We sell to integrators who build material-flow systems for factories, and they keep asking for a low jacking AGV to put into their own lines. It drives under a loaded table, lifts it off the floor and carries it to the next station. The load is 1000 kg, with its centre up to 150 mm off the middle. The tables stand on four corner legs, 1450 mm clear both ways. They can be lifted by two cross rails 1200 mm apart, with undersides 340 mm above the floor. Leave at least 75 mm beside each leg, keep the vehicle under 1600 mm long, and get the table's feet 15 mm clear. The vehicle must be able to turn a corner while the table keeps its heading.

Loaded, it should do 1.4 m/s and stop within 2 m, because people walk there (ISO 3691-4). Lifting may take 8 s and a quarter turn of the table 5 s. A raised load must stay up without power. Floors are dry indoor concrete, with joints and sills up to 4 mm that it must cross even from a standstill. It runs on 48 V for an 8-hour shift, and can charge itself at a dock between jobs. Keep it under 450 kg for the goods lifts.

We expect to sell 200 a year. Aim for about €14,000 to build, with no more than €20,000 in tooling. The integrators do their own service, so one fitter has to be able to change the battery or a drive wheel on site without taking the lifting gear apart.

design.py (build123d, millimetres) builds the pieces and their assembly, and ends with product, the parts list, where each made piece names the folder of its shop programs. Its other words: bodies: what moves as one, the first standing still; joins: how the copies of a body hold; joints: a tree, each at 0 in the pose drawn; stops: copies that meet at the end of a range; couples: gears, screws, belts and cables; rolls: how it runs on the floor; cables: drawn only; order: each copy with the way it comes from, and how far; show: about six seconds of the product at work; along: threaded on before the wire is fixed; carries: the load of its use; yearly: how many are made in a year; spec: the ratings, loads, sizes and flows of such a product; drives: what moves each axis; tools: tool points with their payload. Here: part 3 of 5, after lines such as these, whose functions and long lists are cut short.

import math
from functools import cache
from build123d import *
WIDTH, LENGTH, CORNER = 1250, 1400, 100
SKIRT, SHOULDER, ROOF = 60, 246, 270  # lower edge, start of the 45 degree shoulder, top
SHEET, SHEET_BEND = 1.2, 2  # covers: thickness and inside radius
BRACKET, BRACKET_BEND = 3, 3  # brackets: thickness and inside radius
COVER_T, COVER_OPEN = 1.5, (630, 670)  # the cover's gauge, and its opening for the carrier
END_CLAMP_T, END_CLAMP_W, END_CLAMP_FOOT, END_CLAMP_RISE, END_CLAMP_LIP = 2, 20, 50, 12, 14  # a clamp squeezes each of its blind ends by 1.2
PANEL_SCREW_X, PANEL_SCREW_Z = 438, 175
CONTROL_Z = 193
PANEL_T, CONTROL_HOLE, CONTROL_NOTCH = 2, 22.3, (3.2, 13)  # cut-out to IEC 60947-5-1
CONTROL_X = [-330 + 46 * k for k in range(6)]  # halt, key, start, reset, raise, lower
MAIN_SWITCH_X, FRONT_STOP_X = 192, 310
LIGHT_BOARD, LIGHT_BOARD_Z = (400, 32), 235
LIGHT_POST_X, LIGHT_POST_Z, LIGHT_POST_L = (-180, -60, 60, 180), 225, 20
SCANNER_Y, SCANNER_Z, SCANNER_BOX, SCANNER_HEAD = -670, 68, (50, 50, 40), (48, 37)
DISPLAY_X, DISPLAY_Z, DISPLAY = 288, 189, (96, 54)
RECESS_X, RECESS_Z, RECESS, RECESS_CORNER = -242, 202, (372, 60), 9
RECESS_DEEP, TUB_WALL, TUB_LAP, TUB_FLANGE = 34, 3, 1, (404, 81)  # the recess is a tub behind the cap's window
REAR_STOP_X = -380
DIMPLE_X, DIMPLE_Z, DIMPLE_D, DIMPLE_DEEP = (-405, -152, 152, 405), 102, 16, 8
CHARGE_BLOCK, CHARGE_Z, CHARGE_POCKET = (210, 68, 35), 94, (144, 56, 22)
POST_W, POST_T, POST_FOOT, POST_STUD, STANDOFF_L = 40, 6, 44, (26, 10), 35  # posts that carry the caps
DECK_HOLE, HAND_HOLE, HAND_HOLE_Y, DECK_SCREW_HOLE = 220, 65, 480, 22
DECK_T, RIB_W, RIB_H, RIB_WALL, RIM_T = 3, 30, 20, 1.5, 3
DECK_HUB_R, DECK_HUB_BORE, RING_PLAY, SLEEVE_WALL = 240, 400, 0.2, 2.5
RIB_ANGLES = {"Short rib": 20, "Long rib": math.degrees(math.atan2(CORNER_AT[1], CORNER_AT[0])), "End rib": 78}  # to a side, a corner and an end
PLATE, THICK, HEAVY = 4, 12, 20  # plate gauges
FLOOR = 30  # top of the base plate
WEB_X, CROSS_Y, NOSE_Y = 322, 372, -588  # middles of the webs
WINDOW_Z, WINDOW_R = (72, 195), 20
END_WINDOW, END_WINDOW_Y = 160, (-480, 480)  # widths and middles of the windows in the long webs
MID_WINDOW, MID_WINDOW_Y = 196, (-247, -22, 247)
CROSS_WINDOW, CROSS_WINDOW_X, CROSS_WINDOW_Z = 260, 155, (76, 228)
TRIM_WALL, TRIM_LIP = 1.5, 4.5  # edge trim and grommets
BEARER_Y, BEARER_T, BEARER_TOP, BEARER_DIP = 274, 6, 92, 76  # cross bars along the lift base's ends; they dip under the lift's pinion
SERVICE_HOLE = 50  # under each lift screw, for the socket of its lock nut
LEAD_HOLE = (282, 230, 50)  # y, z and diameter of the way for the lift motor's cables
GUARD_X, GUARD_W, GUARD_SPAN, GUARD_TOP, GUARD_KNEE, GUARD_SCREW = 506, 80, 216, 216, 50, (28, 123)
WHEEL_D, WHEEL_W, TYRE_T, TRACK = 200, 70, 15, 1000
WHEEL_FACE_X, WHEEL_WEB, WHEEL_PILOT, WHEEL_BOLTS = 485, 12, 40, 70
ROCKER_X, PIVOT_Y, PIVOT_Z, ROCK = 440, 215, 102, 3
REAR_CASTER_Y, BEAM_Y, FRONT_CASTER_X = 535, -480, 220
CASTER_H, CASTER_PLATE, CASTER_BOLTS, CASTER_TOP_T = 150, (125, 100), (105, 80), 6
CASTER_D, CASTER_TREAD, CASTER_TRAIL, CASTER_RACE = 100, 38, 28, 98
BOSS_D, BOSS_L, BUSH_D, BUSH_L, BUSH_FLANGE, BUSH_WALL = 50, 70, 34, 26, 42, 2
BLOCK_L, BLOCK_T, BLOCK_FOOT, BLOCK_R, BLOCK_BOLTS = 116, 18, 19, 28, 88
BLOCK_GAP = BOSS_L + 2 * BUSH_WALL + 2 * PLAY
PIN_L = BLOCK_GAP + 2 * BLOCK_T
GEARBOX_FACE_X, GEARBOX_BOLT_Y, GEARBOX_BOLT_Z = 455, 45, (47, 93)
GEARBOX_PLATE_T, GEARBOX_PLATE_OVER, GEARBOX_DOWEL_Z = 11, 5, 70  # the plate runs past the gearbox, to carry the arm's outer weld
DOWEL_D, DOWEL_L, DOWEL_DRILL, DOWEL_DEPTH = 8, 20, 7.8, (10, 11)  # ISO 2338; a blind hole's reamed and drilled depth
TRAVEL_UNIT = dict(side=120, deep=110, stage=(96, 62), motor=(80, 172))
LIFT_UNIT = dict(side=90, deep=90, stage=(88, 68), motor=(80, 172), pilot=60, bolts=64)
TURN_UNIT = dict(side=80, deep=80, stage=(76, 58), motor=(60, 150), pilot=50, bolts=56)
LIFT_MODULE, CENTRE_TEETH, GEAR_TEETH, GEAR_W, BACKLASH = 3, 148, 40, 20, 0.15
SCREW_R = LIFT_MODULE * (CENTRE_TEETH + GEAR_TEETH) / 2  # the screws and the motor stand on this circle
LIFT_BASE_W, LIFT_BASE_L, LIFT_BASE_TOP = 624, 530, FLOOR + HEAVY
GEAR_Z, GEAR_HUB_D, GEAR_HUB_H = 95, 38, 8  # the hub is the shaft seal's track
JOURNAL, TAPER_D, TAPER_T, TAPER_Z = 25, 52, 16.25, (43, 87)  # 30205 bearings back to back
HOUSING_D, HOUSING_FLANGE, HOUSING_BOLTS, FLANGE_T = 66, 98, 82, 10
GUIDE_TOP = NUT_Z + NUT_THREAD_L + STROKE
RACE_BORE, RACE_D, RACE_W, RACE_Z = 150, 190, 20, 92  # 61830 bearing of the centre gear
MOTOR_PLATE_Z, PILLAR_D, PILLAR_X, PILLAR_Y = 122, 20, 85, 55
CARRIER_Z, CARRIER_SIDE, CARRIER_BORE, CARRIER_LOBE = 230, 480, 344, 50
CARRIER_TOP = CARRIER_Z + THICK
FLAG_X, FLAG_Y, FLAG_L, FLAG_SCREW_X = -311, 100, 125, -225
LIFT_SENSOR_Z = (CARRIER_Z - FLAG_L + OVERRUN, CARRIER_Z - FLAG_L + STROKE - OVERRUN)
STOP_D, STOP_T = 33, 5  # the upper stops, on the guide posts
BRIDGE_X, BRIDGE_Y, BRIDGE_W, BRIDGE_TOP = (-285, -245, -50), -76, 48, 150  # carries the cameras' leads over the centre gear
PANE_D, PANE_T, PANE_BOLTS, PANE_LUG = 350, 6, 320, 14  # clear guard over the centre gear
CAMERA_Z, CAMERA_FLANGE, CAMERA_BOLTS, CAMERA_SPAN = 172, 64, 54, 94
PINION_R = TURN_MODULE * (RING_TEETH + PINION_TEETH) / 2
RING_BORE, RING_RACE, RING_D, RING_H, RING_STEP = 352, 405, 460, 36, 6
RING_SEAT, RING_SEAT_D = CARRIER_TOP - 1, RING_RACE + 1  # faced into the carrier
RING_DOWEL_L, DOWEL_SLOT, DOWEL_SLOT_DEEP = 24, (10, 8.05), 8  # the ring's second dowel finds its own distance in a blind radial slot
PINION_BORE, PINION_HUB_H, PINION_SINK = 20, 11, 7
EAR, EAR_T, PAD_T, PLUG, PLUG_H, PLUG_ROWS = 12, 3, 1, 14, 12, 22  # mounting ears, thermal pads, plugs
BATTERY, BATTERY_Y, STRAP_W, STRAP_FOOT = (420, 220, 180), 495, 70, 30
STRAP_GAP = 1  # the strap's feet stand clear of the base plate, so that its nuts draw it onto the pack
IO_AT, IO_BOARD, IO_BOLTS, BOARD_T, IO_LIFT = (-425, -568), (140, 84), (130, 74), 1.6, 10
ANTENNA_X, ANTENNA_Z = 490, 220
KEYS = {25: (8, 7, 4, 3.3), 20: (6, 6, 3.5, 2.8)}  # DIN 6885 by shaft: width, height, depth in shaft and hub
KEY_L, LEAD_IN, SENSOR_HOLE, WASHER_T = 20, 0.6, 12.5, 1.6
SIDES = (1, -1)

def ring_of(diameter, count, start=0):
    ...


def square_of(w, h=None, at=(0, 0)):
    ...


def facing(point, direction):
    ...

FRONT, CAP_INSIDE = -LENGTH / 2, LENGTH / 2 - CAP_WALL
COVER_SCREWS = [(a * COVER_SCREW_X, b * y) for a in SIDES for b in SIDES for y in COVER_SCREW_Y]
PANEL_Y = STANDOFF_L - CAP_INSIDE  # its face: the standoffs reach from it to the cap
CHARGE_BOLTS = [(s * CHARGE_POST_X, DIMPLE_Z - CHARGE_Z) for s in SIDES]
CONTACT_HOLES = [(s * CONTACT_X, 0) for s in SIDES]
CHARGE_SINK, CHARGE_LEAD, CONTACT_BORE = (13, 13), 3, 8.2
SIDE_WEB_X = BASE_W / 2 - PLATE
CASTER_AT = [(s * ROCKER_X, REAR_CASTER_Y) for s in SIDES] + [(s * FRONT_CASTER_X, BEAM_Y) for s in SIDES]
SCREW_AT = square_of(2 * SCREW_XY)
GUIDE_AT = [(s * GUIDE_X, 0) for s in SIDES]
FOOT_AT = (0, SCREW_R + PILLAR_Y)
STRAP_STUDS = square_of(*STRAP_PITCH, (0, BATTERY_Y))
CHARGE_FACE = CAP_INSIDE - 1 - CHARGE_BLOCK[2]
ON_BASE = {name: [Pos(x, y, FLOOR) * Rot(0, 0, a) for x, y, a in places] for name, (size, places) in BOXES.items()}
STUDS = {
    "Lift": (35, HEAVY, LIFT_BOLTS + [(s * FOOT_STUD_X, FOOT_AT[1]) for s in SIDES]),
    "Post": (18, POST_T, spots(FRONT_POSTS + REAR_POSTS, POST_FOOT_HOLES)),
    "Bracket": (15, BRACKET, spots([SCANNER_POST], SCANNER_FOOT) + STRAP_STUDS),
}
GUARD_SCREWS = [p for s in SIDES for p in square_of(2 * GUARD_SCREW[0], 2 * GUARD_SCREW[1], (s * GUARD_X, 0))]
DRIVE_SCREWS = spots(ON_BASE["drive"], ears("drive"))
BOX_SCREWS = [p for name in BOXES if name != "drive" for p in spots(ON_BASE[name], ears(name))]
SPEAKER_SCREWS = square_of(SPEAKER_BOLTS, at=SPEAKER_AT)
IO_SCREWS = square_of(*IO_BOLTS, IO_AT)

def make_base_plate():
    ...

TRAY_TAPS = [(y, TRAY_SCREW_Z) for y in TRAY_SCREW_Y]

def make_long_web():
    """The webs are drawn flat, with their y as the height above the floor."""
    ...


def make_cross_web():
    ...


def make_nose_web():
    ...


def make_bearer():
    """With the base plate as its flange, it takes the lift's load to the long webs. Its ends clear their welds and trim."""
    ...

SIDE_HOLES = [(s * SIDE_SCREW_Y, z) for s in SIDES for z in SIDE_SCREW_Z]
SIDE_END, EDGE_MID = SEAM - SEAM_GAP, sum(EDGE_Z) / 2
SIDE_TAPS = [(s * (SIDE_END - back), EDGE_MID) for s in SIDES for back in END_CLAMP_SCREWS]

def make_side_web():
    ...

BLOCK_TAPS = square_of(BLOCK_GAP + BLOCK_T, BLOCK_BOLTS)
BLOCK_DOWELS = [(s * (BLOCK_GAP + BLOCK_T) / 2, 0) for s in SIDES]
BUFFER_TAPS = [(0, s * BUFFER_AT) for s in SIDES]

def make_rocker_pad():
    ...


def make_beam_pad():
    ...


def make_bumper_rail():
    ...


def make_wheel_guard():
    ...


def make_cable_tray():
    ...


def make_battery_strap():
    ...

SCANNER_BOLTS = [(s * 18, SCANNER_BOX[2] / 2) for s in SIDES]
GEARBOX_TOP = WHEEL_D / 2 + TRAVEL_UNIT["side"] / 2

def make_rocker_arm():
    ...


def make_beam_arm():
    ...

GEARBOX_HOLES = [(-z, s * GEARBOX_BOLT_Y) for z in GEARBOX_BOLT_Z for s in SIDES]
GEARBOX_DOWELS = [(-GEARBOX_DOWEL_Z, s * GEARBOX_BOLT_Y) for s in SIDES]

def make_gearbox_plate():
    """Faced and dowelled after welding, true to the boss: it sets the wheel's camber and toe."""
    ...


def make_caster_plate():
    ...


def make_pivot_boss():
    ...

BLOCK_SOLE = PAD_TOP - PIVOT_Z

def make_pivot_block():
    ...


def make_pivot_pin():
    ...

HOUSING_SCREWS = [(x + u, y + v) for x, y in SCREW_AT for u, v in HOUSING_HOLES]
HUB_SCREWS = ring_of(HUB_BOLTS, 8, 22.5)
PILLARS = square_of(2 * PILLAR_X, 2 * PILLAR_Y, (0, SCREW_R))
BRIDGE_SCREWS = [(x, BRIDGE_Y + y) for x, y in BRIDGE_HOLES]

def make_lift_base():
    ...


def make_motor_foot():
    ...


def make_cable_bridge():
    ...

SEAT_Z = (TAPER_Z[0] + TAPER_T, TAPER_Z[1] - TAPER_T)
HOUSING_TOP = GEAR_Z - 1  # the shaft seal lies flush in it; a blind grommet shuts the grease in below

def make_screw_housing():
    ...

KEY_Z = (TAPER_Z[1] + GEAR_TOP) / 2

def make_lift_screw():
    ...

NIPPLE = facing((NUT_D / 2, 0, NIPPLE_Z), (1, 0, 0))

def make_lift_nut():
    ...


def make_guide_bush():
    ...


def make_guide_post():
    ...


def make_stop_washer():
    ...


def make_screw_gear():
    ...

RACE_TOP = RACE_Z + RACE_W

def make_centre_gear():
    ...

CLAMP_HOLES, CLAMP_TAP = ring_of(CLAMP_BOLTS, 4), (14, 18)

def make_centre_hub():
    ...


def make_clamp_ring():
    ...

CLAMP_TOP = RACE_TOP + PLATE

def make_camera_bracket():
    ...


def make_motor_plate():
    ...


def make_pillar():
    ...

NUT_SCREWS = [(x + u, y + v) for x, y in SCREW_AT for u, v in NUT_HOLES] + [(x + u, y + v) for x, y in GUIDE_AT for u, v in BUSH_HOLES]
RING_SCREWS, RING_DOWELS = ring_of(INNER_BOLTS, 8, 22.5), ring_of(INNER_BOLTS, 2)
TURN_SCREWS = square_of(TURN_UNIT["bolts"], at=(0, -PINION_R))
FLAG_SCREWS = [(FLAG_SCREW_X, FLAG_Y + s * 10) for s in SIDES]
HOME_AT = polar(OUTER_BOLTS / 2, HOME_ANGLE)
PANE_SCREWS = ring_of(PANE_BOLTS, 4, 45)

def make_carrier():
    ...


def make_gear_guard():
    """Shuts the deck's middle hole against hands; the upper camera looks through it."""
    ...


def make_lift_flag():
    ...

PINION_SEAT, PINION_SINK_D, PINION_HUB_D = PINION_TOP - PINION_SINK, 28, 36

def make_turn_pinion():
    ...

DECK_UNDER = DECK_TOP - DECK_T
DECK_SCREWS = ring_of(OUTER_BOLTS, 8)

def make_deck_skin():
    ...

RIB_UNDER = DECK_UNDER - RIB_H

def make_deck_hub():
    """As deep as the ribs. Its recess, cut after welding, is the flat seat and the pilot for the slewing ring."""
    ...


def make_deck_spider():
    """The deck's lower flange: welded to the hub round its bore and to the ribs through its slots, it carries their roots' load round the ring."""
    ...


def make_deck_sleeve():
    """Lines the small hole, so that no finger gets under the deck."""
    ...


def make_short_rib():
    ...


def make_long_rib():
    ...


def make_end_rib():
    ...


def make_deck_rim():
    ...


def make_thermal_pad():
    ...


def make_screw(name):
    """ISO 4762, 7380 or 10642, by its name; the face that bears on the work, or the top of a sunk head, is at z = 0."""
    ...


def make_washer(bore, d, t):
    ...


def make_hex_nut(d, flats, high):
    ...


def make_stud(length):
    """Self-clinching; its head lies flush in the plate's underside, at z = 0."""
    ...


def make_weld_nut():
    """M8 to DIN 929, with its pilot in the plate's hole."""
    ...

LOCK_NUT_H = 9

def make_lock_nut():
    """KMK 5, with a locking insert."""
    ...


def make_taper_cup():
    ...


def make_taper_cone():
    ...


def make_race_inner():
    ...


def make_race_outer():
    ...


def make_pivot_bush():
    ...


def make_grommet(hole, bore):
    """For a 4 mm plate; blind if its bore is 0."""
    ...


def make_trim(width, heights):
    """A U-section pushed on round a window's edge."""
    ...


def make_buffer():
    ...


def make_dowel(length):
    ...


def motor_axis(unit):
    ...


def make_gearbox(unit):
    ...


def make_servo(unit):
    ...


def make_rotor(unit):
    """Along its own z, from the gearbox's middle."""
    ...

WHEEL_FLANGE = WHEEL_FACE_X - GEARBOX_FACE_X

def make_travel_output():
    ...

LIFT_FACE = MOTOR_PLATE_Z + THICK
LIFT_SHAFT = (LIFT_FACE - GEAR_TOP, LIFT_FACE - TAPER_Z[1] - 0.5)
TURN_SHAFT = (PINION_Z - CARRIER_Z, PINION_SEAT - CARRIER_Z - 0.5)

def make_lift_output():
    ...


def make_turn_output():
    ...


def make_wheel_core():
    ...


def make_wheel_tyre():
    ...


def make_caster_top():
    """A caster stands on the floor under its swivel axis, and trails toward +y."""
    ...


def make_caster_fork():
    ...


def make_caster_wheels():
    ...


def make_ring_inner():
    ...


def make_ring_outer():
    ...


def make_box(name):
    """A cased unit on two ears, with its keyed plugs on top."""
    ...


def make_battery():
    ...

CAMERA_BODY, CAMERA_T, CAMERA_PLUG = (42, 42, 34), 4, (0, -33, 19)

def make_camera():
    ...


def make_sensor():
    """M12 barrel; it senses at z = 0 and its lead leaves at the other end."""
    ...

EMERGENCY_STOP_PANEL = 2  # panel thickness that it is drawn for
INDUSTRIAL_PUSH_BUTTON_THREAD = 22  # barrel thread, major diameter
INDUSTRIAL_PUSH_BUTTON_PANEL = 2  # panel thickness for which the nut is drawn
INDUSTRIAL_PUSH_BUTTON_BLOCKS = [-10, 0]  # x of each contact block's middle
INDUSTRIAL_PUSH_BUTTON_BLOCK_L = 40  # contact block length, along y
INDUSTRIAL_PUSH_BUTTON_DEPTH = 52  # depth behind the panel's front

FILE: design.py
def make_industrial_push_button_nut():
    with BuildPart() as nut:
        with BuildSketch(Plane.XY.offset(-INDUSTRIAL_PUSH_BUTTON_PANEL)):
            Circle(14)
            with PolarLocations(14, 12):
                Circle(1, mode=Mode.SUBTRACT)  # grips for the ring spanner
            Circle(INDUSTRIAL_PUSH_BUTTON_THREAD / 2 + 0.05, mode=Mode.SUBTRACT)
        extrude(amount=-5)
    return nut.part


def make_industrial_push_button_blocks():
    with BuildPart() as blocks:
        with BuildSketch(Plane.XY.offset(-14)):
            RectangleRounded(30, INDUSTRIAL_PUSH_BUTTON_BLOCK_L, 2)  # collar that clips on the barrel
        extrude(amount=-10)
        with Locations((0, 0, -14)):
            Cylinder(INDUSTRIAL_PUSH_BUTTON_THREAD / 2 + 0.05, 8, mode=Mode.SUBTRACT)
        with Locations(*[(x, 0, -12 - INDUSTRIAL_PUSH_BUTTON_DEPTH / 2) for x in INDUSTRIAL_PUSH_BUTTON_BLOCKS]):
            Box(9.6, INDUSTRIAL_PUSH_BUTTON_BLOCK_L - 2, INDUSTRIAL_PUSH_BUTTON_DEPTH - 24)
        with Locations(*[(x, s * (INDUSTRIAL_PUSH_BUTTON_BLOCK_L / 2 - 6), -INDUSTRIAL_PUSH_BUTTON_DEPTH) for x in INDUSTRIAL_PUSH_BUTTON_BLOCKS for s in (-1, 1)]):
            Cylinder(3.3, 8, mode=Mode.SUBTRACT)  # terminal screws
        with Locations(*[(x, s * (INDUSTRIAL_PUSH_BUTTON_BLOCK_L / 2 - 6), -INDUSTRIAL_PUSH_BUTTON_DEPTH + 3) for x in INDUSTRIAL_PUSH_BUTTON_BLOCKS for s in (-1, 1)]):
            Cylinder(2.8, 2.4)
            Box(6, 0.8, 1.2, align=(Align.CENTER, Align.CENTER, Align.MAX), mode=Mode.SUBTRACT)
    return blocks.part


KEY_SELECTOR_SWITCH_BEZEL = 30  # bezel diameter
KEY_SELECTOR_SWITCH_RIM = 9  # bezel height above the panel
KEY_SELECTOR_SWITCH_FACE = 19  # diameter of the turning part in the bezel
KEY_SELECTOR_SWITCH_TALL = 42  # highest point above the panel
KEY_SELECTOR_SWITCH_DRAWN = 0  # pointer as drawn, left of upright
KEY_SELECTOR_SWITCH_PANEL = 2  # panel thickness that the nut is drawn for
KEY_SELECTOR_SWITCH_BLOCKS = 2  # contact blocks, side by side
KEY_SELECTOR_SWITCH_DEPTH = 45  # depth behind the panel's front, without wires


def make_key_selector_switch_head():
    with BuildPart() as head:
        with Locations((0, 0, KEY_SELECTOR_SWITCH_RIM / 2)):
            Cylinder(KEY_SELECTOR_SWITCH_BEZEL / 2, KEY_SELECTOR_SWITCH_RIM)
        chamfer(head.edges().group_by(Axis.Z)[-1], 1.5)
        with Locations((0, 0, -8)):
            Cylinder(11, 16)  # M22 barrel through the panel
        with Locations((0, 11.5, -0.4 * KEY_SELECTOR_SWITCH_PANEL)):
            Box(3, 2.4, 0.8 * KEY_SELECTOR_SWITCH_PANEL)  # lug that sits in the hole's notch
        with Locations((0, 0, KEY_SELECTOR_SWITCH_RIM / 2 + 1)):
            Cylinder(KEY_SELECTOR_SWITCH_FACE / 2 + 0.15, KEY_SELECTOR_SWITCH_RIM - 2, mode=Mode.SUBTRACT)  # pocket for the turning part
        with Locations((0, 0, -9)):
            Cylinder(8, 14, mode=Mode.SUBTRACT)
    return head.part


def make_key_selector_switch_nut():
    with BuildPart() as nut:
        with Locations((0, 0, -KEY_SELECTOR_SWITCH_PANEL - 2.5)):
            Cylinder(14.3, 5)
            Cylinder(11, 5, mode=Mode.SUBTRACT)
            with PolarLocations(14.6, 12):
                Cylinder(1.2, 5, mode=Mode.SUBTRACT)  # grips for the ring spanner
    return nut.part


def make_key_selector_switch_lock():
    with BuildPart() as lock:
        with Locations((0, 0, KEY_SELECTOR_SWITCH_RIM / 2 + 1.75)):
            Cylinder(KEY_SELECTOR_SWITCH_FACE / 2, KEY_SELECTOR_SWITCH_RIM - 0.5)
        chamfer(lock.edges().group_by(Axis.Z)[-1], 0.6)
        with Locations((0, 0, (KEY_SELECTOR_SWITCH_RIM + KEY_SELECTOR_SWITCH_TALL) / 2 - 6)):
            Box(2, 8, KEY_SELECTOR_SWITCH_TALL - KEY_SELECTOR_SWITCH_RIM - 12)  # the key's blade
        with BuildSketch(Plane.YZ):
            with Locations((0, KEY_SELECTOR_SWITCH_TALL - 10)):
                RectangleRounded(24, 20, 7)
            with Locations((0, KEY_SELECTOR_SWITCH_TALL - 5)):
                Circle(2.5, mode=Mode.SUBTRACT)  # for a key ring
        extrude(amount=1, both=True)
    return lock.part.rotate(Axis.Z, KEY_SELECTOR_SWITCH_DRAWN)


def make_key_selector_switch_contacts():
    deep = KEY_SELECTOR_SWITCH_DEPTH - 20
    with BuildPart() as block:
        with Locations((0, 0, -16)):
            Box(30, 34, 8)  # carrier, clamped on the barrel
        with Locations((0, 0, -14)):
            Cylinder(11.05, 4, mode=Mode.SUBTRACT)
        with Locations((0, 0, -20 - deep / 2)):
            with GridLocations(20, 1, KEY_SELECTOR_SWITCH_BLOCKS, 1):
                Box(9.8, 40, deep)
        with Locations((0, 0, -KEY_SELECTOR_SWITCH_DEPTH)):
            with GridLocations(20, 30, KEY_SELECTOR_SWITCH_BLOCKS, 2):
                Cylinder(3.3, 8, mode=Mode.SUBTRACT)
        with Locations((0, 0, -KEY_SELECTOR_SWITCH_DEPTH + 3)):
            with GridLocations(20, 30, KEY_SELECTOR_SWITCH_BLOCKS, 2):
                Cylinder(2.9, 2)  # terminal screws
                with Locations((0, 0, -1)):
                    Box(5, 0.8, 1.2, mode=Mode.SUBTRACT)
        with Locations((0, 0, -KEY_SELECTOR_SWITCH_DEPTH + 8)):
            with GridLocations(20, 40, KEY_SELECTOR_SWITCH_BLOCKS, 2):
                Box(5, 8, 4, mode=Mode.SUBTRACT)  # wire entries
    return block.part


SELECTOR_SWITCH_REACH = 14  # handle's length from the axis to its pointer end
SELECTOR_SWITCH_BEZEL = 30  # bezel diameter
SELECTOR_SWITCH_RIM = 9  # bezel height above the panel
SELECTOR_SWITCH_FACE = 23  # diameter of the turning part in the bezel
SELECTOR_SWITCH_TALL = 25  # highest point above the panel
SELECTOR_SWITCH_DRAWN = 45  # pointer as drawn, left of upright
SELECTOR_SWITCH_PANEL = 2  # panel thickness that the nut is drawn for
SELECTOR_SWITCH_BLOCKS = 2  # contact blocks: one in the middle, or two left and right of it
SELECTOR_SWITCH_DEPTH = 45  # depth behind the panel's front, without wires


def make_selector_switch_head():
    with BuildPart() as head:
        with Locations((0, 0, SELECTOR_SWITCH_RIM / 2)):
            Cylinder(SELECTOR_SWITCH_BEZEL / 2, SELECTOR_SWITCH_RIM)
        chamfer(head.edges().group_by(Axis.Z)[-1], 1.5)
        with Locations((0, 0, -8)):
            Cylinder(11, 16)  # M22 barrel through the panel
        with Locations((0, 11.5, -0.4 * SELECTOR_SWITCH_PANEL)):
            Box(3, 2.4, 0.8 * SELECTOR_SWITCH_PANEL)  # lug that sits in the hole's notch
        with Locations((0, 0, SELECTOR_SWITCH_RIM / 2 + 1)):
            Cylinder(SELECTOR_SWITCH_FACE / 2 + 0.15, SELECTOR_SWITCH_RIM - 2, mode=Mode.SUBTRACT)  # pocket for the turning part
        with Locations((0, 0, -9)):
            Cylinder(8, 14, mode=Mode.SUBTRACT)
    return head.part


def make_selector_switch_nut():
    with BuildPart() as nut:
        with Locations((0, 0, -SELECTOR_SWITCH_PANEL - 2.5)):
            Cylinder(14.3, 5)
            Cylinder(11, 5, mode=Mode.SUBTRACT)
            with PolarLocations(14.6, 12):
                Cylinder(1.2, 5, mode=Mode.SUBTRACT)  # grips for the ring spanner
    return nut.part


def make_selector_switch_handle():
    with BuildPart() as handle:
        with Locations((0, 0, SELECTOR_SWITCH_RIM / 2 + 1.25)):
            Cylinder(SELECTOR_SWITCH_FACE / 2, SELECTOR_SWITCH_RIM - 1.5)
        with BuildSketch(Plane.XY.offset(SELECTOR_SWITCH_RIM + 0.3)):
            with Locations((0, (SELECTOR_SWITCH_REACH - 13) / 2)):
                RectangleRounded(8, SELECTOR_SWITCH_REACH + 13, 3.5)
        extrude(amount=SELECTOR_SWITCH_TALL - SELECTOR_SWITCH_RIM - 0.3, taper=3)
        fillet(handle.edges().group_by(Axis.Z)[-1], 0.8)
        with Locations((0, SELECTOR_SWITCH_REACH / 2 + 1, SELECTOR_SWITCH_TALL)):
            Box(1.6, SELECTOR_SWITCH_REACH - 5, 1, mode=Mode.SUBTRACT)  # white pointer line
    return handle.part.rotate(Axis.Z, SELECTOR_SWITCH_DRAWN)


def make_selector_switch_contacts():
    deep = SELECTOR_SWITCH_DEPTH - 20
    with BuildPart() as block:
        with Locations((0, 0, -16)):
            Box(30, 34, 8)  # carrier, clamped on the barrel
        with Locations((0, 0, -14)):
            Cylinder(11.05, 4, mode=Mode.SUBTRACT)
        with Locations((0, 0, -20 - deep / 2)):
            with GridLocations(20, 1, SELECTOR_SWITCH_BLOCKS, 1):  # three places, 10 apart; of two blocks the middle stays free
                Box(9.8, 40, deep)
        with Locations((0, 0, -SELECTOR_SWITCH_DEPTH)):
            with GridLocations(20, 30, SELECTOR_SWITCH_BLOCKS, 2):
                Cylinder(3.3, 8, mode=Mode.SUBTRACT)
        with Locations((0, 0, -SELECTOR_SWITCH_DEPTH + 3)):
            with GridLocations(20, 30, SELECTOR_SWITCH_BLOCKS, 2):
                Cylinder(2.9, 2)  # terminal screws
                with Locations((0, 0, -1)):
                    Box(5, 0.8, 1.2, mode=Mode.SUBTRACT)
        with Locations((0, 0, -SELECTOR_SWITCH_DEPTH + 8)):
            with GridLocations(20, 40, SELECTOR_SWITCH_BLOCKS, 2):
                Box(5, 8, 4, mode=Mode.SUBTRACT)  # wire entries
    return block.part


PANEL_PUSH_BUTTON_BARREL = 22  # barrel thread, major diameter
PANEL_PUSH_BUTTON_HEAD = 25  # head diameter
PANEL_PUSH_BUTTON_HEAD_H = 2.2  # head height
PANEL_PUSH_BUTTON_BUTTON = 17  # button diameter
PANEL_PUSH_BUTTON_RAISE = 0.3  # how far the button stands above the head
PANEL_PUSH_BUTTON_TRAVEL = 3  # button travel
PANEL_PUSH_BUTTON_THREAD_L = 16  # threaded length behind the panel's front
PANEL_PUSH_BUTTON_DEPTH = 30  # depth behind the panel's front, without the tabs
PANEL_PUSH_BUTTON_TABS = [[-5.5, 0], [0, 0], [5.5, 0]]  # tabs' places, x and y
PANEL_PUSH_BUTTON_TAB_L = 7  # tab length
PANEL_PUSH_BUTTON_NUT = 25  # nut across flats
PANEL_PUSH_BUTTON_PANEL = 2  # panel thickness for which the nut is drawn
PANEL_PUSH_BUTTON_RING = []  # diameter of the light ring, on lit sizes


def make_panel_push_button_body():
    with BuildPart() as body:
        with Locations((0, 0, PANEL_PUSH_BUTTON_HEAD_H / 2)):
            Cylinder(PANEL_PUSH_BUTTON_HEAD / 2, PANEL_PUSH_BUTTON_HEAD_H)
        chamfer(body.edges().sort_by(Axis.Z)[-1], 0.8)
        with Locations((0, 0, -PANEL_PUSH_BUTTON_THREAD_L / 2)):
            Cylinder(PANEL_PUSH_BUTTON_BARREL / 2, PANEL_PUSH_BUTTON_THREAD_L)
        with Locations((0, 0, -PANEL_PUSH_BUTTON_DEPTH / 2)):
            Cylinder(PANEL_PUSH_BUTTON_BARREL / 2 - 1, PANEL_PUSH_BUTTON_DEPTH)  # plastic switch block
        with Locations(*[(x, y, -PANEL_PUSH_BUTTON_DEPTH - PANEL_PUSH_BUTTON_TAB_L / 2) for x, y in PANEL_PUSH_BUTTON_TABS]):
            Box(0.5, 2.2 if PANEL_PUSH_BUTTON_BARREL < 14 else 2.8, PANEL_PUSH_BUTTON_TAB_L)
        with Locations(*[Location((x, y, -PANEL_PUSH_BUTTON_DEPTH - PANEL_PUSH_BUTTON_TAB_L + 2), (0, 90, 0)) for x, y in PANEL_PUSH_BUTTON_TABS]):
            Cylinder(0.6, 1, mode=Mode.SUBTRACT)
        for ring in PANEL_PUSH_BUTTON_RING:  # light ring round the button
            with Locations((0, 0, PANEL_PUSH_BUTTON_HEAD_H)):
                Cylinder(ring / 2, 0.5, mode=Mode.SUBTRACT)
        with Locations((0, 0, PANEL_PUSH_BUTTON_HEAD_H - 2.6 - PANEL_PUSH_BUTTON_TRAVEL)):
            Cylinder(PANEL_PUSH_BUTTON_BUTTON / 2 + 0.1, 9, align=(Align.CENTER, Align.CENTER, Align.MIN), mode=Mode.SUBTRACT)
    return body.part


def make_panel_push_button_button():
    with BuildPart() as button:
        with Locations((0, 0, PANEL_PUSH_BUTTON_HEAD_H - 2.5)):
            Cylinder(PANEL_PUSH_BUTTON_BUTTON / 2, 2.5 + PANEL_PUSH_BUTTON_RAISE, align=(Align.CENTER, Align.CENTER, Align.MIN))
        fillet(button.edges().sort_by(Axis.Z)[-1], 0.25)
    return button.part


def make_panel_push_button_nut():
    with BuildPart() as nut:
        with BuildSketch(Plane.XY.offset(-PANEL_PUSH_BUTTON_PANEL)):
            RegularPolygon(PANEL_PUSH_BUTTON_NUT / 2, 6, major_radius=False)
            Circle(PANEL_PUSH_BUTTON_BARREL / 2 + 0.04, mode=Mode.SUBTRACT)
        extrude(amount=-3)
    return nut.part


GEAR_SHAFT_B = 8  # width
GEAR_SHAFT_H = 7  # height
GEAR_SHAFT_L = 20  # length over the round ends

GEAR_SHAFT_CHAMFER = 0.3  # chamfer of the long edges


def make_gear_shaft_key():
    with BuildPart() as key:
        with BuildSketch():
            SlotOverall(GEAR_SHAFT_L, GEAR_SHAFT_B)
        extrude(amount=GEAR_SHAFT_H)
        chamfer(key.faces().sort_by(Axis.Z)[0].edges() + key.faces().sort_by(Axis.Z)[-1].edges(), GEAR_SHAFT_CHAMFER)
    return key.part


PINION_SHAFT_B = 6  # width
PINION_SHAFT_H = 6  # height
PINION_SHAFT_L = 20  # length over the round ends
PINION_SHAFT_CHAMFER = 0.3  # chamfer of the long edges


def make_pinion_shaft_key():
    with BuildPart() as key:
        with BuildSketch():
            SlotOverall(PINION_SHAFT_L, PINION_SHAFT_B)
        extrude(amount=PINION_SHAFT_H)
        chamfer(key.faces().sort_by(Axis.Z)[0].edges() + key.faces().sort_by(Axis.Z)[-1].edges(), PINION_SHAFT_CHAMFER)
    return key.part


PANEL_HEX_M = 6  # thread, major diameter
PANEL_HEX_L = STANDOFF_L  # length
PANEL_HEX_AF = 10  # width across flats
PANEL_HEX_DEPTH = STANDOFF_L / 2  # thread depth from each end; half of L where it runs right through


def make_panel_hex_standoff():
    up = (Align.CENTER, Align.CENTER, Align.MIN)
    with BuildPart() as standoff:
        Cylinder(0.59 * PANEL_HEX_AF, PANEL_HEX_L, align=up)
        chamfer(standoff.edges().filter_by(GeomType.CIRCLE), 0.08 * PANEL_HEX_AF)  # turned ends, which cut the hexagon's corners
        with BuildSketch():
            RegularPolygon(PANEL_HEX_AF / 2, 6, major_radius=False, rotation=30)
        extrude(amount=PANEL_HEX_L, mode=Mode.INTERSECT)
        with Locations((0, 0, 0), (0, 0, PANEL_HEX_L - PANEL_HEX_DEPTH)):
            Cylinder(PANEL_HEX_M / 2, PANEL_HEX_DEPTH, align=up, mode=Mode.SUBTRACT)  # threads, at their major diameter
    return standoff.part


FLANGE_NUT_D = 6  # thread, major diameter
FLANGE_NUT_S = 10  # across flats
FLANGE_NUT_M = 6  # height with the flange
FLANGE_NUT_DC = 14.2  # flange diameter
FLANGE_NUT_EDGE = 1.1  # flange thickness at its edge
FLANGE_NUT_TEETH = 20  # teeth under the flange
FLANGE_NUT_TOOTH = 0.25  # depth of the teeth at the edge


def make_flange_nut_nut():
    up = (Align.CENTER, Align.CENTER, Align.MIN)
    with BuildPart() as nut:
        with BuildSketch():
            RegularPolygon(FLANGE_NUT_S / 2, 6, major_radius=False)
        extrude(amount=FLANGE_NUT_M)
        Cone(0.475 * FLANGE_NUT_S + 1.732 * FLANGE_NUT_M, 0.475 * FLANGE_NUT_S, FLANGE_NUT_M, align=up, mode=Mode.INTERSECT)  # takes the top corners off
        Cylinder(FLANGE_NUT_DC / 2, FLANGE_NUT_EDGE, align=up)
        with Locations((0, 0, FLANGE_NUT_EDGE)):
            Cone(FLANGE_NUT_DC / 2, FLANGE_NUT_S / 2, 0.22 * (FLANGE_NUT_DC - FLANGE_NUT_S), align=up)  # the flange slopes up to the flats
        Cylinder(FLANGE_NUT_D / 2, FLANGE_NUT_M, align=up, mode=Mode.SUBTRACT)
        Cone(0.55 * FLANGE_NUT_D, 0.5 * FLANGE_NUT_D, 0.05 * FLANGE_NUT_D, align=up, mode=Mode.SUBTRACT)
    # one gap between teeth: steep on the side that bites when the nut turns loose
    with BuildPart() as gap:
        for r in (0.3 * FLANGE_NUT_DC, 0.55 * FLANGE_NUT_DC):
            wide = 5.6 * r / FLANGE_NUT_TEETH
            with BuildSketch(Plane.YZ.offset(r)):
                Polygon((0, -0.01), (wide, -0.01), (0, 2 * FLANGE_NUT_TOOTH * r / FLANGE_NUT_DC), align=None)
        loft()
    with BuildPart() as cut:
        add(nut.part)
        with PolarLocations(0, FLANGE_NUT_TEETH):
            add(gap.part, mode=Mode.SUBTRACT)
    return cut.part


BOARD_HEX_M = 3  # both threads, major diameter
BOARD_HEX_PITCH = 0.5  # thread pitch
BOARD_HEX_L = 10  # length of the hexagon, the height that it gives
BOARD_HEX_STUD = 6  # stud length
BOARD_HEX_AF = 5.5  # width across flats
BOARD_HEX_DEPTH = 6  # female thread depth


def make_board_hex_standoff():
    up, down = (Align.CENTER, Align.CENTER, Align.MIN), (Align.CENTER, Align.CENTER, Align.MAX)
    with BuildPart() as standoff:
        Cylinder(0.59 * BOARD_HEX_AF, BOARD_HEX_L, align=up)
        chamfer(standoff.edges().filter_by(GeomType.CIRCLE), 0.08 * BOARD_HEX_AF)  # turned ends, which cut the hexagon's corners
        with BuildSketch():
            RegularPolygon(BOARD_HEX_AF / 2, 6, major_radius=False, rotation=30)
        extrude(amount=BOARD_HEX_L, mode=Mode.INTERSECT)
        with Locations((0, 0, BOARD_HEX_L)):
            Cylinder(BOARD_HEX_M / 2, BOARD_HEX_DEPTH, align=down, mode=Mode.SUBTRACT)  # female thread, at its major diameter
        Cylinder(BOARD_HEX_M / 2 - 0.65 * BOARD_HEX_PITCH, 1.5 * BOARD_HEX_PITCH, align=down)  # undercut
        with Locations((0, 0, -1.5 * BOARD_HEX_PITCH)):
            Cylinder(BOARD_HEX_M / 2, BOARD_HEX_STUD - 1.5 * BOARD_HEX_PITCH, align=down)  # stud
        chamfer(standoff.edges().group_by(Axis.Z)[0], 0.6 * BOARD_HEX_PITCH)
    return standoff.part


SHAFT_SEAL_D = GEAR_HUB_D  # shaft diameter, to DIN 3760
SHAFT_SEAL_OD = 52  # outer diameter, of the housing's bore
SHAFT_SEAL_W = 7  # width
SHAFT_SEAL_DUST = 1  # dust lips: 0 for type A, 1 for type AS


def make_shaft_seal_seal():
    r, h, w = SHAFT_SEAL_D / 2, (SHAFT_SEAL_OD - SHAFT_SEAL_D) / 2, SHAFT_SEAL_W  # h is the room between shaft and housing
    ring = [(0.93, 0), (1, 0.1), (1, 0.9), (0.93, 1), (0.76, 1), (0.72, 0.95), (0.72, 0.28)]
    # the lip touches the shaft at 0.72 of the width: steep (45 deg) on the oil side, shallow (25 deg) on the air side
    lip = [(0.3, 0.28), (0.25, 0.42), (0.3, 0.56), (0.3, 0.76), (0.36, 0.8), (0.36, 0.88), (0.3, 0.95), (0.23, 0.95), (0, 0.72), (0.205, 0.28), (0.22, 0)]
    with BuildPart() as seal:
        with BuildSketch(Plane.XZ):
            with BuildLine():
                Polyline(*[(r + a * h, b * w) for a, b in ring], *[(r + a * w, b * w) for a, b in lip], close=True)
            make_face()
            with Locations((r + 0.34 * w, 0.66 * w)):
                Circle(0.07 * w)  # the garter spring, in its groove, a little to the air side of the edge
            if SHAFT_SEAL_DUST:
                with BuildLine():
                    Polyline(*[(r + a * w, b * w) for a, b in [(0.25, 0.02), (0.25, 0.2), (0, 0.1), (0, 0.04)]], close=True)
                make_face()
        revolve(axis=Axis.Z)
    return seal.part


GREASE_NIPPLE_D = 6  # thread, major diameter
GREASE_NIPPLE_DEEP = 5.5  # length of the thread
GREASE_NIPPLE_AF = 7  # hexagon, across flats
GREASE_NIPPLE_BODY = 3  # height of the hexagon
GREASE_NIPPLE_ANGLE = 0  # the head's lean from the thread's axis
GREASE_NIPPLE_Z = 3  # height at which the head's axis leaves the thread's
GREASE_NIPPLE_OUT = 0  # along the head's axis to its foot
GREASE_NIPPLE_HEAD = 6.5  # diameter of the head's bead, which the coupler grips


def make_grease_nipple_nipple():
    lean = math.radians(GREASE_NIPPLE_ANGLE)
    along = (math.sin(lean), 0, math.cos(lean))
    with BuildPart() as nipple:
        Cylinder(GREASE_NIPPLE_D / 2, GREASE_NIPPLE_DEEP, align=(Align.CENTER, Align.CENTER, Align.MAX))
        chamfer(nipple.edges().group_by(Axis.Z)[0], 0.6)
        with BuildSketch():
            RegularPolygon(GREASE_NIPPLE_AF / 2, 6, major_radius=False, rotation=30)  # a flat faces +x
        extrude(amount=GREASE_NIPPLE_BODY)
        with BuildSketch(Plane(origin=(0, 0, GREASE_NIPPLE_Z), x_dir=(along[2], 0, -along[0]), z_dir=(0, -1, 0))):  # half the head
            f = GREASE_NIPPLE_OUT
            Polygon((0, 0), (3, 0), (3, f), (2.45, f + 1.4), (2.45, f + 2.8), (GREASE_NIPPLE_HEAD / 2, f + 3.8), (GREASE_NIPPLE_HEAD / 2, f + 4.9), (1.6, f + 7.5), (0, f + 7.5), align=None)
        revolve(axis=Axis((0, 0, GREASE_NIPPLE_Z), along))
        with Locations(Plane(origin=(0, 0, GREASE_NIPPLE_Z), x_dir=(along[2], 0, -along[0]), z_dir=along).offset(GREASE_NIPPLE_OUT + 7.5)):
            Cylinder(1, 1, mode=Mode.SUBTRACT)
            with Locations((0, 0, -0.9)):
                Sphere(0.9)  # the ball that closes it
        with Locations((0, 0, -GREASE_NIPPLE_DEEP)):
            Cylinder(1.25, GREASE_NIPPLE_DEEP + GREASE_NIPPLE_Z, align=(Align.CENTER, Align.CENTER, Align.MIN), mode=Mode.SUBTRACT)
    return nipple.part


# ---------------------------------------------------------------- places
FLIP, ABOUT = Rot(180, 0, 0), Rot(0, 0, 180)
HALVES = (Location(), ABOUT)  # left and right, or front and rear
ALONG_X = Location(Plane.YZ)  # stands a flat piece up, its thickness along x
ALONG_Y = Location(Plane.XZ)


def at_height(points, z, turn=Location()):
    return [Pos(x, y, z) * turn for x, y in points]


def on_front(x, z, y=PANEL_Y):
    return Pos(x, y, z) * ALONG_Y


def on_rear(x, z, y):
    return Pos(x, y, z) * ABOUT * ALONG_Y


def key_seat(shaft):
    return Pos(shaft / 2 - KEYS[shaft][2], 0) * Rot(0, 90, 0)


PIVOTS = [Pos(ROCKER_X, PIVOT_Y, PIVOT_Z), Pos(-ROCKER_X, PIVOT_Y, PIVOT_Z) * ABOUT, Pos(0, BEAM_Y, PIVOT_Z) * Rot(0, 0, -90)]  # x along the pin
PINS = [pivot * ALONG_X for pivot in PIVOTS]
TRAVEL = [Location(Plane((s * GEARBOX_FACE_X, 0, WHEEL_D / 2), x_dir=(0, -1, 0), z_dir=(s, 0, 0))) for s in SIDES]
GEARBOX_PLATES = [half * Pos(GEARBOX_FACE_X, 0, GEARBOX_TOP) for half in HALVES]
LIFT_AXES = [Pos(x, y) * HALVES[x < 0] for x, y in SCREW_AT]  # each nut's nipple looks outward
GUIDE_AXES = [Pos(x, y) * Rot(0, 0, -90) for x, y in GUIDE_AT]  # theirs look ahead
LIFT_DRIVE, LIFT_PINION = Pos(0, SCREW_R, LIFT_FACE) * FLIP, Pos(0, SCREW_R) * Rot(0, 0, 180 / GEAR_TEETH)
TURN_DRIVE, TURN_PINION = Pos(0, -PINION_R, CARRIER_Z) * ABOUT, Pos(0, -PINION_R)
LONG_WEBS = [Pos(s * WEB_X - PLATE / 2, 0) * ALONG_X for s in SIDES]
CROSS_WEBS = [Pos(0, y + PLATE / 2) * ALONG_Y for y in (CROSS_Y, -CROSS_Y, NOSE_Y)]
SIDE_WEBS = [half * Pos(SIDE_WEB_X, 0) * ALONG_X for half in HALVES]
PANEL = Pos(0, PANEL_Y) * Rot(0, 0, -90)
END_CLAMPS = [web * Pos(s * SIDE_END, EDGE_MID, PLATE) * HALVES[s < 0] for web in SIDE_WEBS for s in SIDES]
LEGEND_T, RECESS_Y = 0.5, LENGTH / 2 - RECESS_DEEP
CONTROLS = [on_front(x, CONTROL_Z) for x in (*CONTROL_X, MAIN_SWITCH_X)]
HALT, KEY, RESET, MAIN = (CONTROLS[k] for k in (0, 1, 3, 6))
STEEL_BUTTONS = [CONTROLS[k] for k in (2, 4, 5)]
STOPS = [on_front(FRONT_STOP_X, CONTROL_Z), on_rear(REAR_STOP_X, RECESS_Z, RECESS_Y)]
STOP_SEATS = [place * Pos(0, 0, LEGEND_T) for place in STOPS]
STOP_NUTS = [place * Pos(0, 0, EMERGENCY_STOP_PANEL - wall) for place, wall in zip(STOPS, (PANEL_T, TUB_WALL))]
CHARGE = on_rear(0, CHARGE_Z, CHARGE_FACE)
CONTACT_BACKS, THIN_NUT_H = [CHARGE * Pos(x, y) * Rot(0, 180, 0) for x, y in CONTACT_HOLES], 4
LUGS = [back * Pos(0, 0, THIN_NUT_H) for back in CONTACT_BACKS]  # clamped between two nuts, not against the plastic
CHARGE_SEATS = [CHARGE * Pos(x, y, CHARGE_BLOCK[2] - CHARGE_SINK[1]) for x, y in CHARGE_BOLTS]
LIGHT_BACK = PANEL_Y + LIGHT_POST_L + BOARD_T
SENSORS = [facing((FLAG_X - 2, FLAG_Y, z), (1, 0, 0)) for z in LIFT_SENSOR_Z] + [Pos(*HOME_AT, RING_SEAT + RING_STEP - 1.5)]
SENSOR_NUTS = [facing((s * PLATE / 2 - WEB_X, FLAG_Y, z), (s, 0, 0)) for s in SIDES for z in LIFT_SENSOR_Z] + [Pos(*HOME_AT, CARRIER_Z) * FLIP, Pos(*HOME_AT, CARRIER_TOP)]
CAMERAS = [Pos(0, 0, CAMERA_Z + BRACKET), Pos(0, 0, CAMERA_Z) * ABOUT * FLIP]
ANTENNAS = [on_rear(s * ANTENNA_X, ANTENNA_Z, -CAP_INSIDE) for s in SIDES]
SCREEN, LIGHT = on_rear(DISPLAY_X, DISPLAY_Z, CAP_INSIDE), on_front(0, LIGHT_BOARD_Z, LIGHT_BACK)
DRIVES, RAILS = [Pos(0, 0, PAD_T) * place for place in ON_BASE["drive"]], [half * Pos(0, 0, FLOOR) * ALONG_Y for half in HALVES]
SHORT_RIBS, LONG_RIBS, END_RIBS = ([half * Pos(0, 0, DECK_UNDER - RIB_H / 2) * over * Rot(0, 0, angle) * Pos(DECK_HUB_R, 0) for half in HALVES for over in (Location(), FLIP)] for angle in RIB_ANGLES.values())
FRONT_SEATS, REAR_SEATS = [on_front(s * PANEL_SCREW_X, PANEL_SCREW_Z, FRONT) for s in SIDES], [on_rear(x, DIMPLE_Z, LENGTH / 2 - DIMPLE_DEEP) for x in DIMPLE_X]

# Screws by their job: the standard part, and where each one sits
SCREWS = {
    "Block screw": ("ISO4762 M10x30", [pivot * Pos(x, y, BLOCK_SOLE + BLOCK_FOOT) for pivot in PIVOTS for x, y in BLOCK_TAPS]),
    "Pin screw": ("ISO4762 M10x20", [pin * Pos(0, 0, -PIN_L / 2 - 1.5) * FLIP for pin in PINS]),
    "Gearbox screw": ("ISO4762 M8x25", [plate * Pos(x, y, GEARBOX_PLATE_T) for plate in GEARBOX_PLATES for x, y in GEARBOX_HOLES]),
    "Wheel screw": ("ISO4762 M8x25", [unit * Pos(x, y, WHEEL_FLANGE + WHEEL_WEB) for unit in TRAVEL for x, y in ring_of(WHEEL_BOLTS, 6, 30)]),
    "Caster screw": ("ISO4762 M8x16", at_height([p for at in CASTER_AT for p in square_of(*CASTER_BOLTS, at=at)], CASTER_H - CASTER_TOP_T, FLIP)),
    "Bridge screw": ("ISO4762 M5x12", at_height(BRIDGE_SCREWS, LIFT_BASE_TOP + BRACKET)),
    "Housing screw": ("ISO4762 M6x25", at_height(HOUSING_SCREWS + HUB_SCREWS, LIFT_BASE_TOP + FLANGE_T)),
    "Clamp screw": ("ISO4762 M5x16", at_height(CLAMP_HOLES[1::2], CLAMP_TOP) + at_height(CLAMP_HOLES[::2], CLAMP_TOP + BRACKET)),
    "Camera screw": ("ISO4762 M4x16", at_height(square_of(CAMERA_BOLTS), CAMERA_Z + BRACKET + CAMERA_T)),
    "Pillar screw": ("ISO4762 M8x100", at_height(PILLARS, LIFT_FACE)),
    "Motor screw": ("ISO4762 M6x25", at_height(square_of(LIFT_UNIT["bolts"], at=(0, SCREW_R)), MOTOR_PLATE_Z, FLIP) + at_height(TURN_SCREWS, CARRIER_TOP)),
    "End screw": ("ISO7380 M10x20", at_height(GUIDE_AT, GUIDE_TOP + STOP_T) + at_height([(0, SCREW_R)], TAPER_Z[1] - 2.5, FLIP)),
    "Pinion screw": ("ISO7380 M8x16", at_height([(0, -PINION_R)], PINION_SEAT + 2)),
    "Carrier screw": ("ISO4762 M6x20", at_height(NUT_SCREWS, CARRIER_TOP)),
    "Flag screw": ("ISO4762 M5x12", at_height(FLAG_SCREWS, CARRIER_Z - BRACKET, FLIP)),
    "Ring screw": ("ISO4762 M8x40", at_height(RING_SCREWS, RING_SEAT + RING_H - 8)),
    "Pane screw": ("ISO4762 M5x16", at_height(PANE_SCREWS, RING_SEAT + PANE_T + 1.2)),
    "Deck screw": ("ISO10642 M8x35", at_height(DECK_SCREWS, DECK_UNDER)),
    "Edge screw": ("ISO7380 M5x6", [web * Pos(y, z, PLATE + END_CLAMP_T) for web in SIDE_WEBS for y, z in SIDE_TAPS]),
    "Guard screw": ("ISO7380 M4x6", at_height(GUARD_SCREWS, FLOOR + SHEET)),
    "Tray screw": ("ISO7380 M4x6", [half * facing((WEB_X + PLATE / 2 + SHEET, y, z), (1, 0, 0)) for half in HALVES for y, z in TRAY_TAPS]),
    "Unit screw": ("ISO4762 M4x8", at_height(DRIVE_SCREWS, FLOOR + PAD_T + EAR_T) + at_height(BOX_SCREWS, FLOOR + EAR_T)),
    "Speaker screw": ("ISO4762 M4x10", at_height(SPEAKER_SCREWS, FLOOR + 6)),
    "Scanner screw": ("ISO4762 M4x10", [facing((x, SCANNER_Y + SCANNER_BOX[1] / 2 + BRACKET, SCANNER_Z + z), (0, 1, 0)) for x, z in SCANNER_BOLTS]),
    "Board screw": ("ISO4762 M3x6", at_height(IO_SCREWS, FLOOR + IO_LIFT + BOARD_T) + [on_rear(x, LIGHT_POST_Z, LIGHT_BACK) for x in LIGHT_POST_X]),
    "Charge screw": ("ISO4762 M6x30", [seat * Pos(0, 0, WASHER_T) for seat in CHARGE_SEATS]),
    "Front screw": ("ISO7380 M6x16", [seat * Pos(0, 0, WASHER_T) for seat in FRONT_SEATS]),
    "Rear screw": ("ISO7380 M6x12", [seat * Pos(0, 0, WASHER_T) for seat in REAR_SEATS]),
    "Side screw": ("ISO7380 M8x12", [half * facing((WIDTH / 2, y, z), (1, 0, 0)) for half in HALVES for y, z in SIDE_HOLES]),
    "Cover screw": ("ISO7380 M5x6", at_height(COVER_SCREWS, ROOF + COVER_T)),
}


def screws(job):
    name, places = SCREWS[job]
    return [place * make_screw(name) for place in places]


def each(places, piece):
    return [place * piece for place in places]


def studs(job):
    length, grip, places = STUDS[job]
    return each(at_height(places, FLOOR - PLATE), make_stud(length))


if __name__ == "__main__":
    assembly = Compound(children=[
        Pos(0, 0, FLOOR - PLATE) * make_base_plate(),  # Base plate-1
        *each(LONG_WEBS, make_long_web()),  # Long web
        *each(CROSS_WEBS[:2], make_cross_web()),  # Cross web
        CROSS_WEBS[2] * make_nose_web(),  # Nose web-1
        *each(SIDE_WEBS, make_side_web()),  # Side web
        *each([web * Pos(y, z) * FLIP for web in SIDE_WEBS for y, z in SIDE_HOLES], make_weld_nut()),  # Weld nut
        *each([Pos(0, s * BEARER_Y) * ALONG_Y for s in SIDES], make_bearer()),  # Bearer
        *studs("Lift"),  # Lift stud
        *studs("Post"),  # Post stud
        *studs("Bracket"),  # Bracket stud
        *each([Pos(x, y, FLOOR + grip + (STRAP_GAP if (x, y) in STRAP_STUDS else 0)) for length, grip, places in STUDS.values() for x, y in places], make_flange_nut_nut()),  # Flange nut
        *each([web * Pos(y, 0) for web in LONG_WEBS for y in END_WINDOW_Y], make_trim(END_WINDOW, WINDOW_Z)),  # End trim
        *each([web * Pos(y, 0) for web in LONG_WEBS for y in MID_WINDOW_Y], make_trim(MID_WINDOW, WINDOW_Z)),  # Middle trim
        *each([web * Pos(s * CROSS_WINDOW_X, 0) for web in CROSS_WEBS for s in SIDES], make_trim(CROSS_WINDOW, CROSS_WINDOW_Z)),  # Cross trim
        LONG_WEBS[0] * Pos(*LEAD_HOLE[:2]) * make_grommet(LEAD_HOLE[2], LEAD_HOLE[2] - 2 * TRIM_WALL),  # Lead grommet-1
        *each(at_height(SCREW_AT, FLOOR - PLATE), make_grommet(SERVICE_HOLE, 0)),  # Service grommet
        *each([pivot * Pos(0, 0, FLOOR - PIVOT_Z) for pivot in PIVOTS[:2]], make_rocker_pad()),  # Rocker pad
        PIVOTS[2] * Pos(0, 0, FLOOR - PIVOT_Z) * make_beam_pad(),  # Beam pad-1
        *each(RAILS, make_bumper_rail()),  # Bumper rail
        *each([pivot * Pos(x, y, BLOCK_SOLE) for pivot in PIVOTS for x, y in BUFFER_TAPS], make_buffer()),  # Rubber buffer
        *each([pivot * Pos(x, y, FLOOR - PIVOT_Z) for pivot in PIVOTS for x, y in BLOCK_DOWELS], make_dowel(DOWEL_L)),  # Block dowel
        *each([pin * Pos(0, 0, s * (BLOCK_GAP + BLOCK_T) / 2) for pin in PINS for s in SIDES], make_pivot_block()),  # Pivot block
        *each([pin * Pos(0, 0, PIN_L / 2) for pin in PINS], make_pivot_pin()),  # Pivot pin
        *each([pin * Pos(0, 0, -PIN_L / 2) * FLIP for pin in PINS], make_washer(10.5, 40, 1.5)),  # Pin washer
        *each(PINS, make_pivot_boss()),  # Pivot boss
        *each([pin * end * Pos(0, 0, BOSS_L / 2) for pin in PINS for end in (Location(), FLIP)], make_pivot_bush()),  # Pivot bush
        *each([Pos(s * ROCKER_X, PIVOT_Y, PIVOT_Z) * ALONG_X for s in SIDES], make_rocker_arm()),  # Rocker arm
        PINS[2] * make_beam_arm(),  # Beam arm-1
        *each(GEARBOX_PLATES, make_gearbox_plate()),  # Gearbox plate
        *each([plate * Pos(x, y, GEARBOX_PLATE_T - DOWEL_L) for plate in GEARBOX_PLATES for x, y in GEARBOX_DOWELS], make_dowel(DOWEL_L)),  # Gearbox dowel
        *each(at_height(CASTER_AT, CASTER_H), make_caster_plate()),  # Caster plate
        *each(at_height(CASTER_AT, 0), make_caster_top()),  # Caster top
        *each(at_height(CASTER_AT, 0), make_caster_fork()),  # Caster fork
        *each(at_height(CASTER_AT, CASTER_D / 2, Pos(0, CASTER_TRAIL) * ALONG_X), make_caster_wheels()),  # Caster wheels
        *each(TRAVEL, make_gearbox(TRAVEL_UNIT)),  # Travel gearbox
        *each(TRAVEL, make_servo(TRAVEL_UNIT)),  # Travel servo
        *each([unit * Location(motor_axis(TRAVEL_UNIT)) for unit in TRAVEL], make_rotor(TRAVEL_UNIT)),  # Travel rotor
        *each(TRAVEL, make_travel_output()),  # Travel output
        *each([unit * Pos(0, 0, WHEEL_FLANGE) for unit in TRAVEL], make_wheel_core()),  # Wheel core
        *each([unit * Pos(0, 0, WHEEL_FLANGE) for unit in TRAVEL], make_wheel_tyre()),  # Wheel tyre
        *each([Pos(s * GUARD_X, 0, FLOOR) * Rot(0, 0, 90) for s in SIDES], make_wheel_guard()),  # Wheel guard
        Pos(0, 0, FLOOR) * make_lift_base(),  # Lift base-1
        Pos(*FOOT_AT, FLOOR) * make_motor_foot(),  # Motor foot-1
        Pos(0, BRIDGE_Y, LIFT_BASE_TOP) * make_cable_bridge(),  # Cable bridge-1
        *each(at_height(SCREW_AT, 0), make_screw_housing()),  # Screw housing
        *each(at_height(SCREW_AT, SEAT_Z[1]) + at_height(SCREW_AT, SEAT_Z[0], FLIP), make_taper_cup()),  # Screw bearing cup
        *each(at_height(SCREW_AT, SEAT_Z[1]) + at_height(SCREW_AT, SEAT_Z[0], FLIP), make_taper_cone()),  # Screw bearing cone
        *each(at_height(SCREW_AT, HOUSING_TOP, FLIP), make_shaft_seal_seal()),  # Shaft seal
        *each(LIFT_AXES, make_lift_screw()),  # Lift screw
        *each(at_height(SCREW_AT, TAPER_Z[0] - LOCK_NUT_H), make_lock_nut()),  # Lock nut
        *each(LIFT_AXES + [LIFT_PINION], make_screw_gear()),  # Screw gear
        *each([shaft * key_seat(JOURNAL) for shaft in [axis * Pos(0, 0, KEY_Z) for axis in LIFT_AXES] + [LIFT_PINION * Pos(0, 0, LIFT_FACE - sum(LIFT_SHAFT) / 2)]], make_gear_shaft_key()),  # Gear key
        *each(LIFT_AXES, make_lift_nut()),  # Lift nut
        *each(at_height(GUIDE_AT, 0), make_guide_post()),  # Guide post
        *each(GUIDE_AXES, make_guide_bush()),  # Guide bush
        *each([axis * NIPPLE for axis in LIFT_AXES + GUIDE_AXES], make_grease_nipple_nipple()),  # Grease nipple
        *each(at_height(GUIDE_AT, GUIDE_TOP), make_stop_washer()),  # Stop washer
        Pos(0, SCREW_R, TAPER_Z[1]) * FLIP * make_washer(10.5, 30, 2.5),  # End washer-1
        Location() * make_centre_hub(),  # Centre hub-1
        Pos(0, 0, RACE_Z) * make_race_inner(),  # Centre bearing inner-1
        Pos(0, 0, RACE_Z) * make_race_outer(),  # Centre bearing outer-1
        Location() * make_centre_gear(),  # Centre gear-1
        Pos(0, 0, RACE_TOP) * make_clamp_ring(),  # Clamp ring-1
        Pos(0, 0, CLAMP_TOP) * make_camera_bracket(),  # Camera bracket-1
        *each(CAMERAS, make_camera()),  # Code camera
        *each(at_height(square_of(CAMERA_BOLTS), CAMERA_Z - CAMERA_T, FLIP), make_hex_nut(4, 7, 3.2)),  # Camera nut
        *each(at_height(PILLARS, LIFT_BASE_TOP), make_pillar()),  # Pillar
        Pos(0, SCREW_R, MOTOR_PLATE_Z) * make_motor_plate(),  # Motor plate-1
        LIFT_DRIVE * make_gearbox(LIFT_UNIT),  # Lift gearbox-1
        LIFT_DRIVE * make_servo(LIFT_UNIT),  # Lift servo-1
        LIFT_DRIVE * Location(motor_axis(LIFT_UNIT)) * make_rotor(LIFT_UNIT),  # Lift rotor-1
        LIFT_PINION * Pos(0, 0, LIFT_FACE) * FLIP * make_lift_output(),  # Lift output-1
        Pos(0, 0, CARRIER_Z) * make_carrier(),  # Carrier-1
        Pos(0, 0, RING_SEAT) * make_gear_guard(),  # Gear guard-1
        *each(at_height(PANE_SCREWS, RING_SEAT + PANE_T), make_washer(5.3, 15, 1.2)),  # Pane washer
        Pos(FLAG_X, FLAG_Y, CARRIER_Z) * ABOUT * make_lift_flag(),  # Lift flag-1
        *each(SENSORS, make_sensor()),  # Proximity sensor
        *each(SENSOR_NUTS, make_hex_nut(12, 15, 2.5)),  # Sensor nut
        TURN_DRIVE * make_gearbox(TURN_UNIT),  # Turn gearbox-1
        TURN_DRIVE * make_servo(TURN_UNIT),  # Turn servo-1
        TURN_DRIVE * Location(motor_axis(TURN_UNIT)) * make_rotor(TURN_UNIT),  # Turn rotor-1
        TURN_PINION * Pos(0, 0, CARRIER_Z) * make_turn_output(),  # Turn output-1
        TURN_PINION * make_turn_pinion(),  # Turn pinion-1
        TURN_PINION * Pos(0, 0, CARRIER_Z + sum(TURN_SHAFT) / 2) * key_seat(PINION_BORE) * make_pinion_shaft_key(),  # Pinion key-1
        TURN_PINION * Pos(0, 0, PINION_SEAT) * make_washer(8.4, 24, 2),  # Pinion washer-1
        Location() * make_ring_inner(),  # Slewing ring inner-1
        Location() * make_ring_outer(),  # Slewing ring outer-1
        *each([Pos(*RING_DOWELS[0], CARRIER_Z), Pos(*RING_DOWELS[1], RING_SEAT - DOWEL_SLOT_DEEP + 1)], make_dowel(RING_DOWEL_L)),  # Ring dowel
        Pos(0, 0, DECK_UNDER) * make_deck_skin(),  # Deck skin-1
        Pos(0, 0, RIB_UNDER) * make_deck_hub(),  # Deck hub-1

        Pos(0, 0, RIB_UNDER - PLATE) * make_deck_spider(),  # Deck spider-1
        Pos(0, HAND_HOLE_Y, RIB_UNDER) * make_deck_sleeve(),  # Deck sleeve-1
        *each(SHORT_RIBS, make_short_rib()),  # Short rib
        *each(LONG_RIBS, make_long_rib()),  # Long rib
        *each(END_RIBS, make_end_rib()),  # End rib
        *each([half * Pos(0, 0, RIB_UNDER) * ALONG_Y for half in HALVES], make_deck_rim()),  # Deck rim
        *each([half * Pos(WEB_X + PLATE / 2, 0) for half in HALVES], make_cable_tray()),  # Cable tray
        Pos(0, BATTERY_Y, FLOOR) * make_battery(),  # Battery-1
        Pos(0, BATTERY_Y, FLOOR + STRAP_GAP) * make_battery_strap(),  # Battery strap-1
        *each(ON_BASE["drive"], make_thermal_pad()),  # Thermal pad
        *each(DRIVES, make_box("drive")),  # Servo drive
        *each(ON_BASE["controller"], make_box("controller")),  # Main controller
        *each(ON_BASE["safety"], make_box("safety")),  # Safety controller
        *each(ON_BASE["switch"], make_box("switch")),  # Network switch
        *each(ON_BASE["converter"], make_box("converter")),  # Converter
        *each(ON_BASE["fuses"], make_box("fuses")),  # Fuse panel
        *each(ON_BASE["gyro"], make_box("gyro")),  # Inertial sensor
        *each(ON_BASE["contactor"], make_box("contactor")),  # Contactor
        *each(ON_BASE["precharge"], make_box("precharge")),  # Precharge unit
        *each(ON_BASE["diodes"], make_box("diodes")),  # Diode module
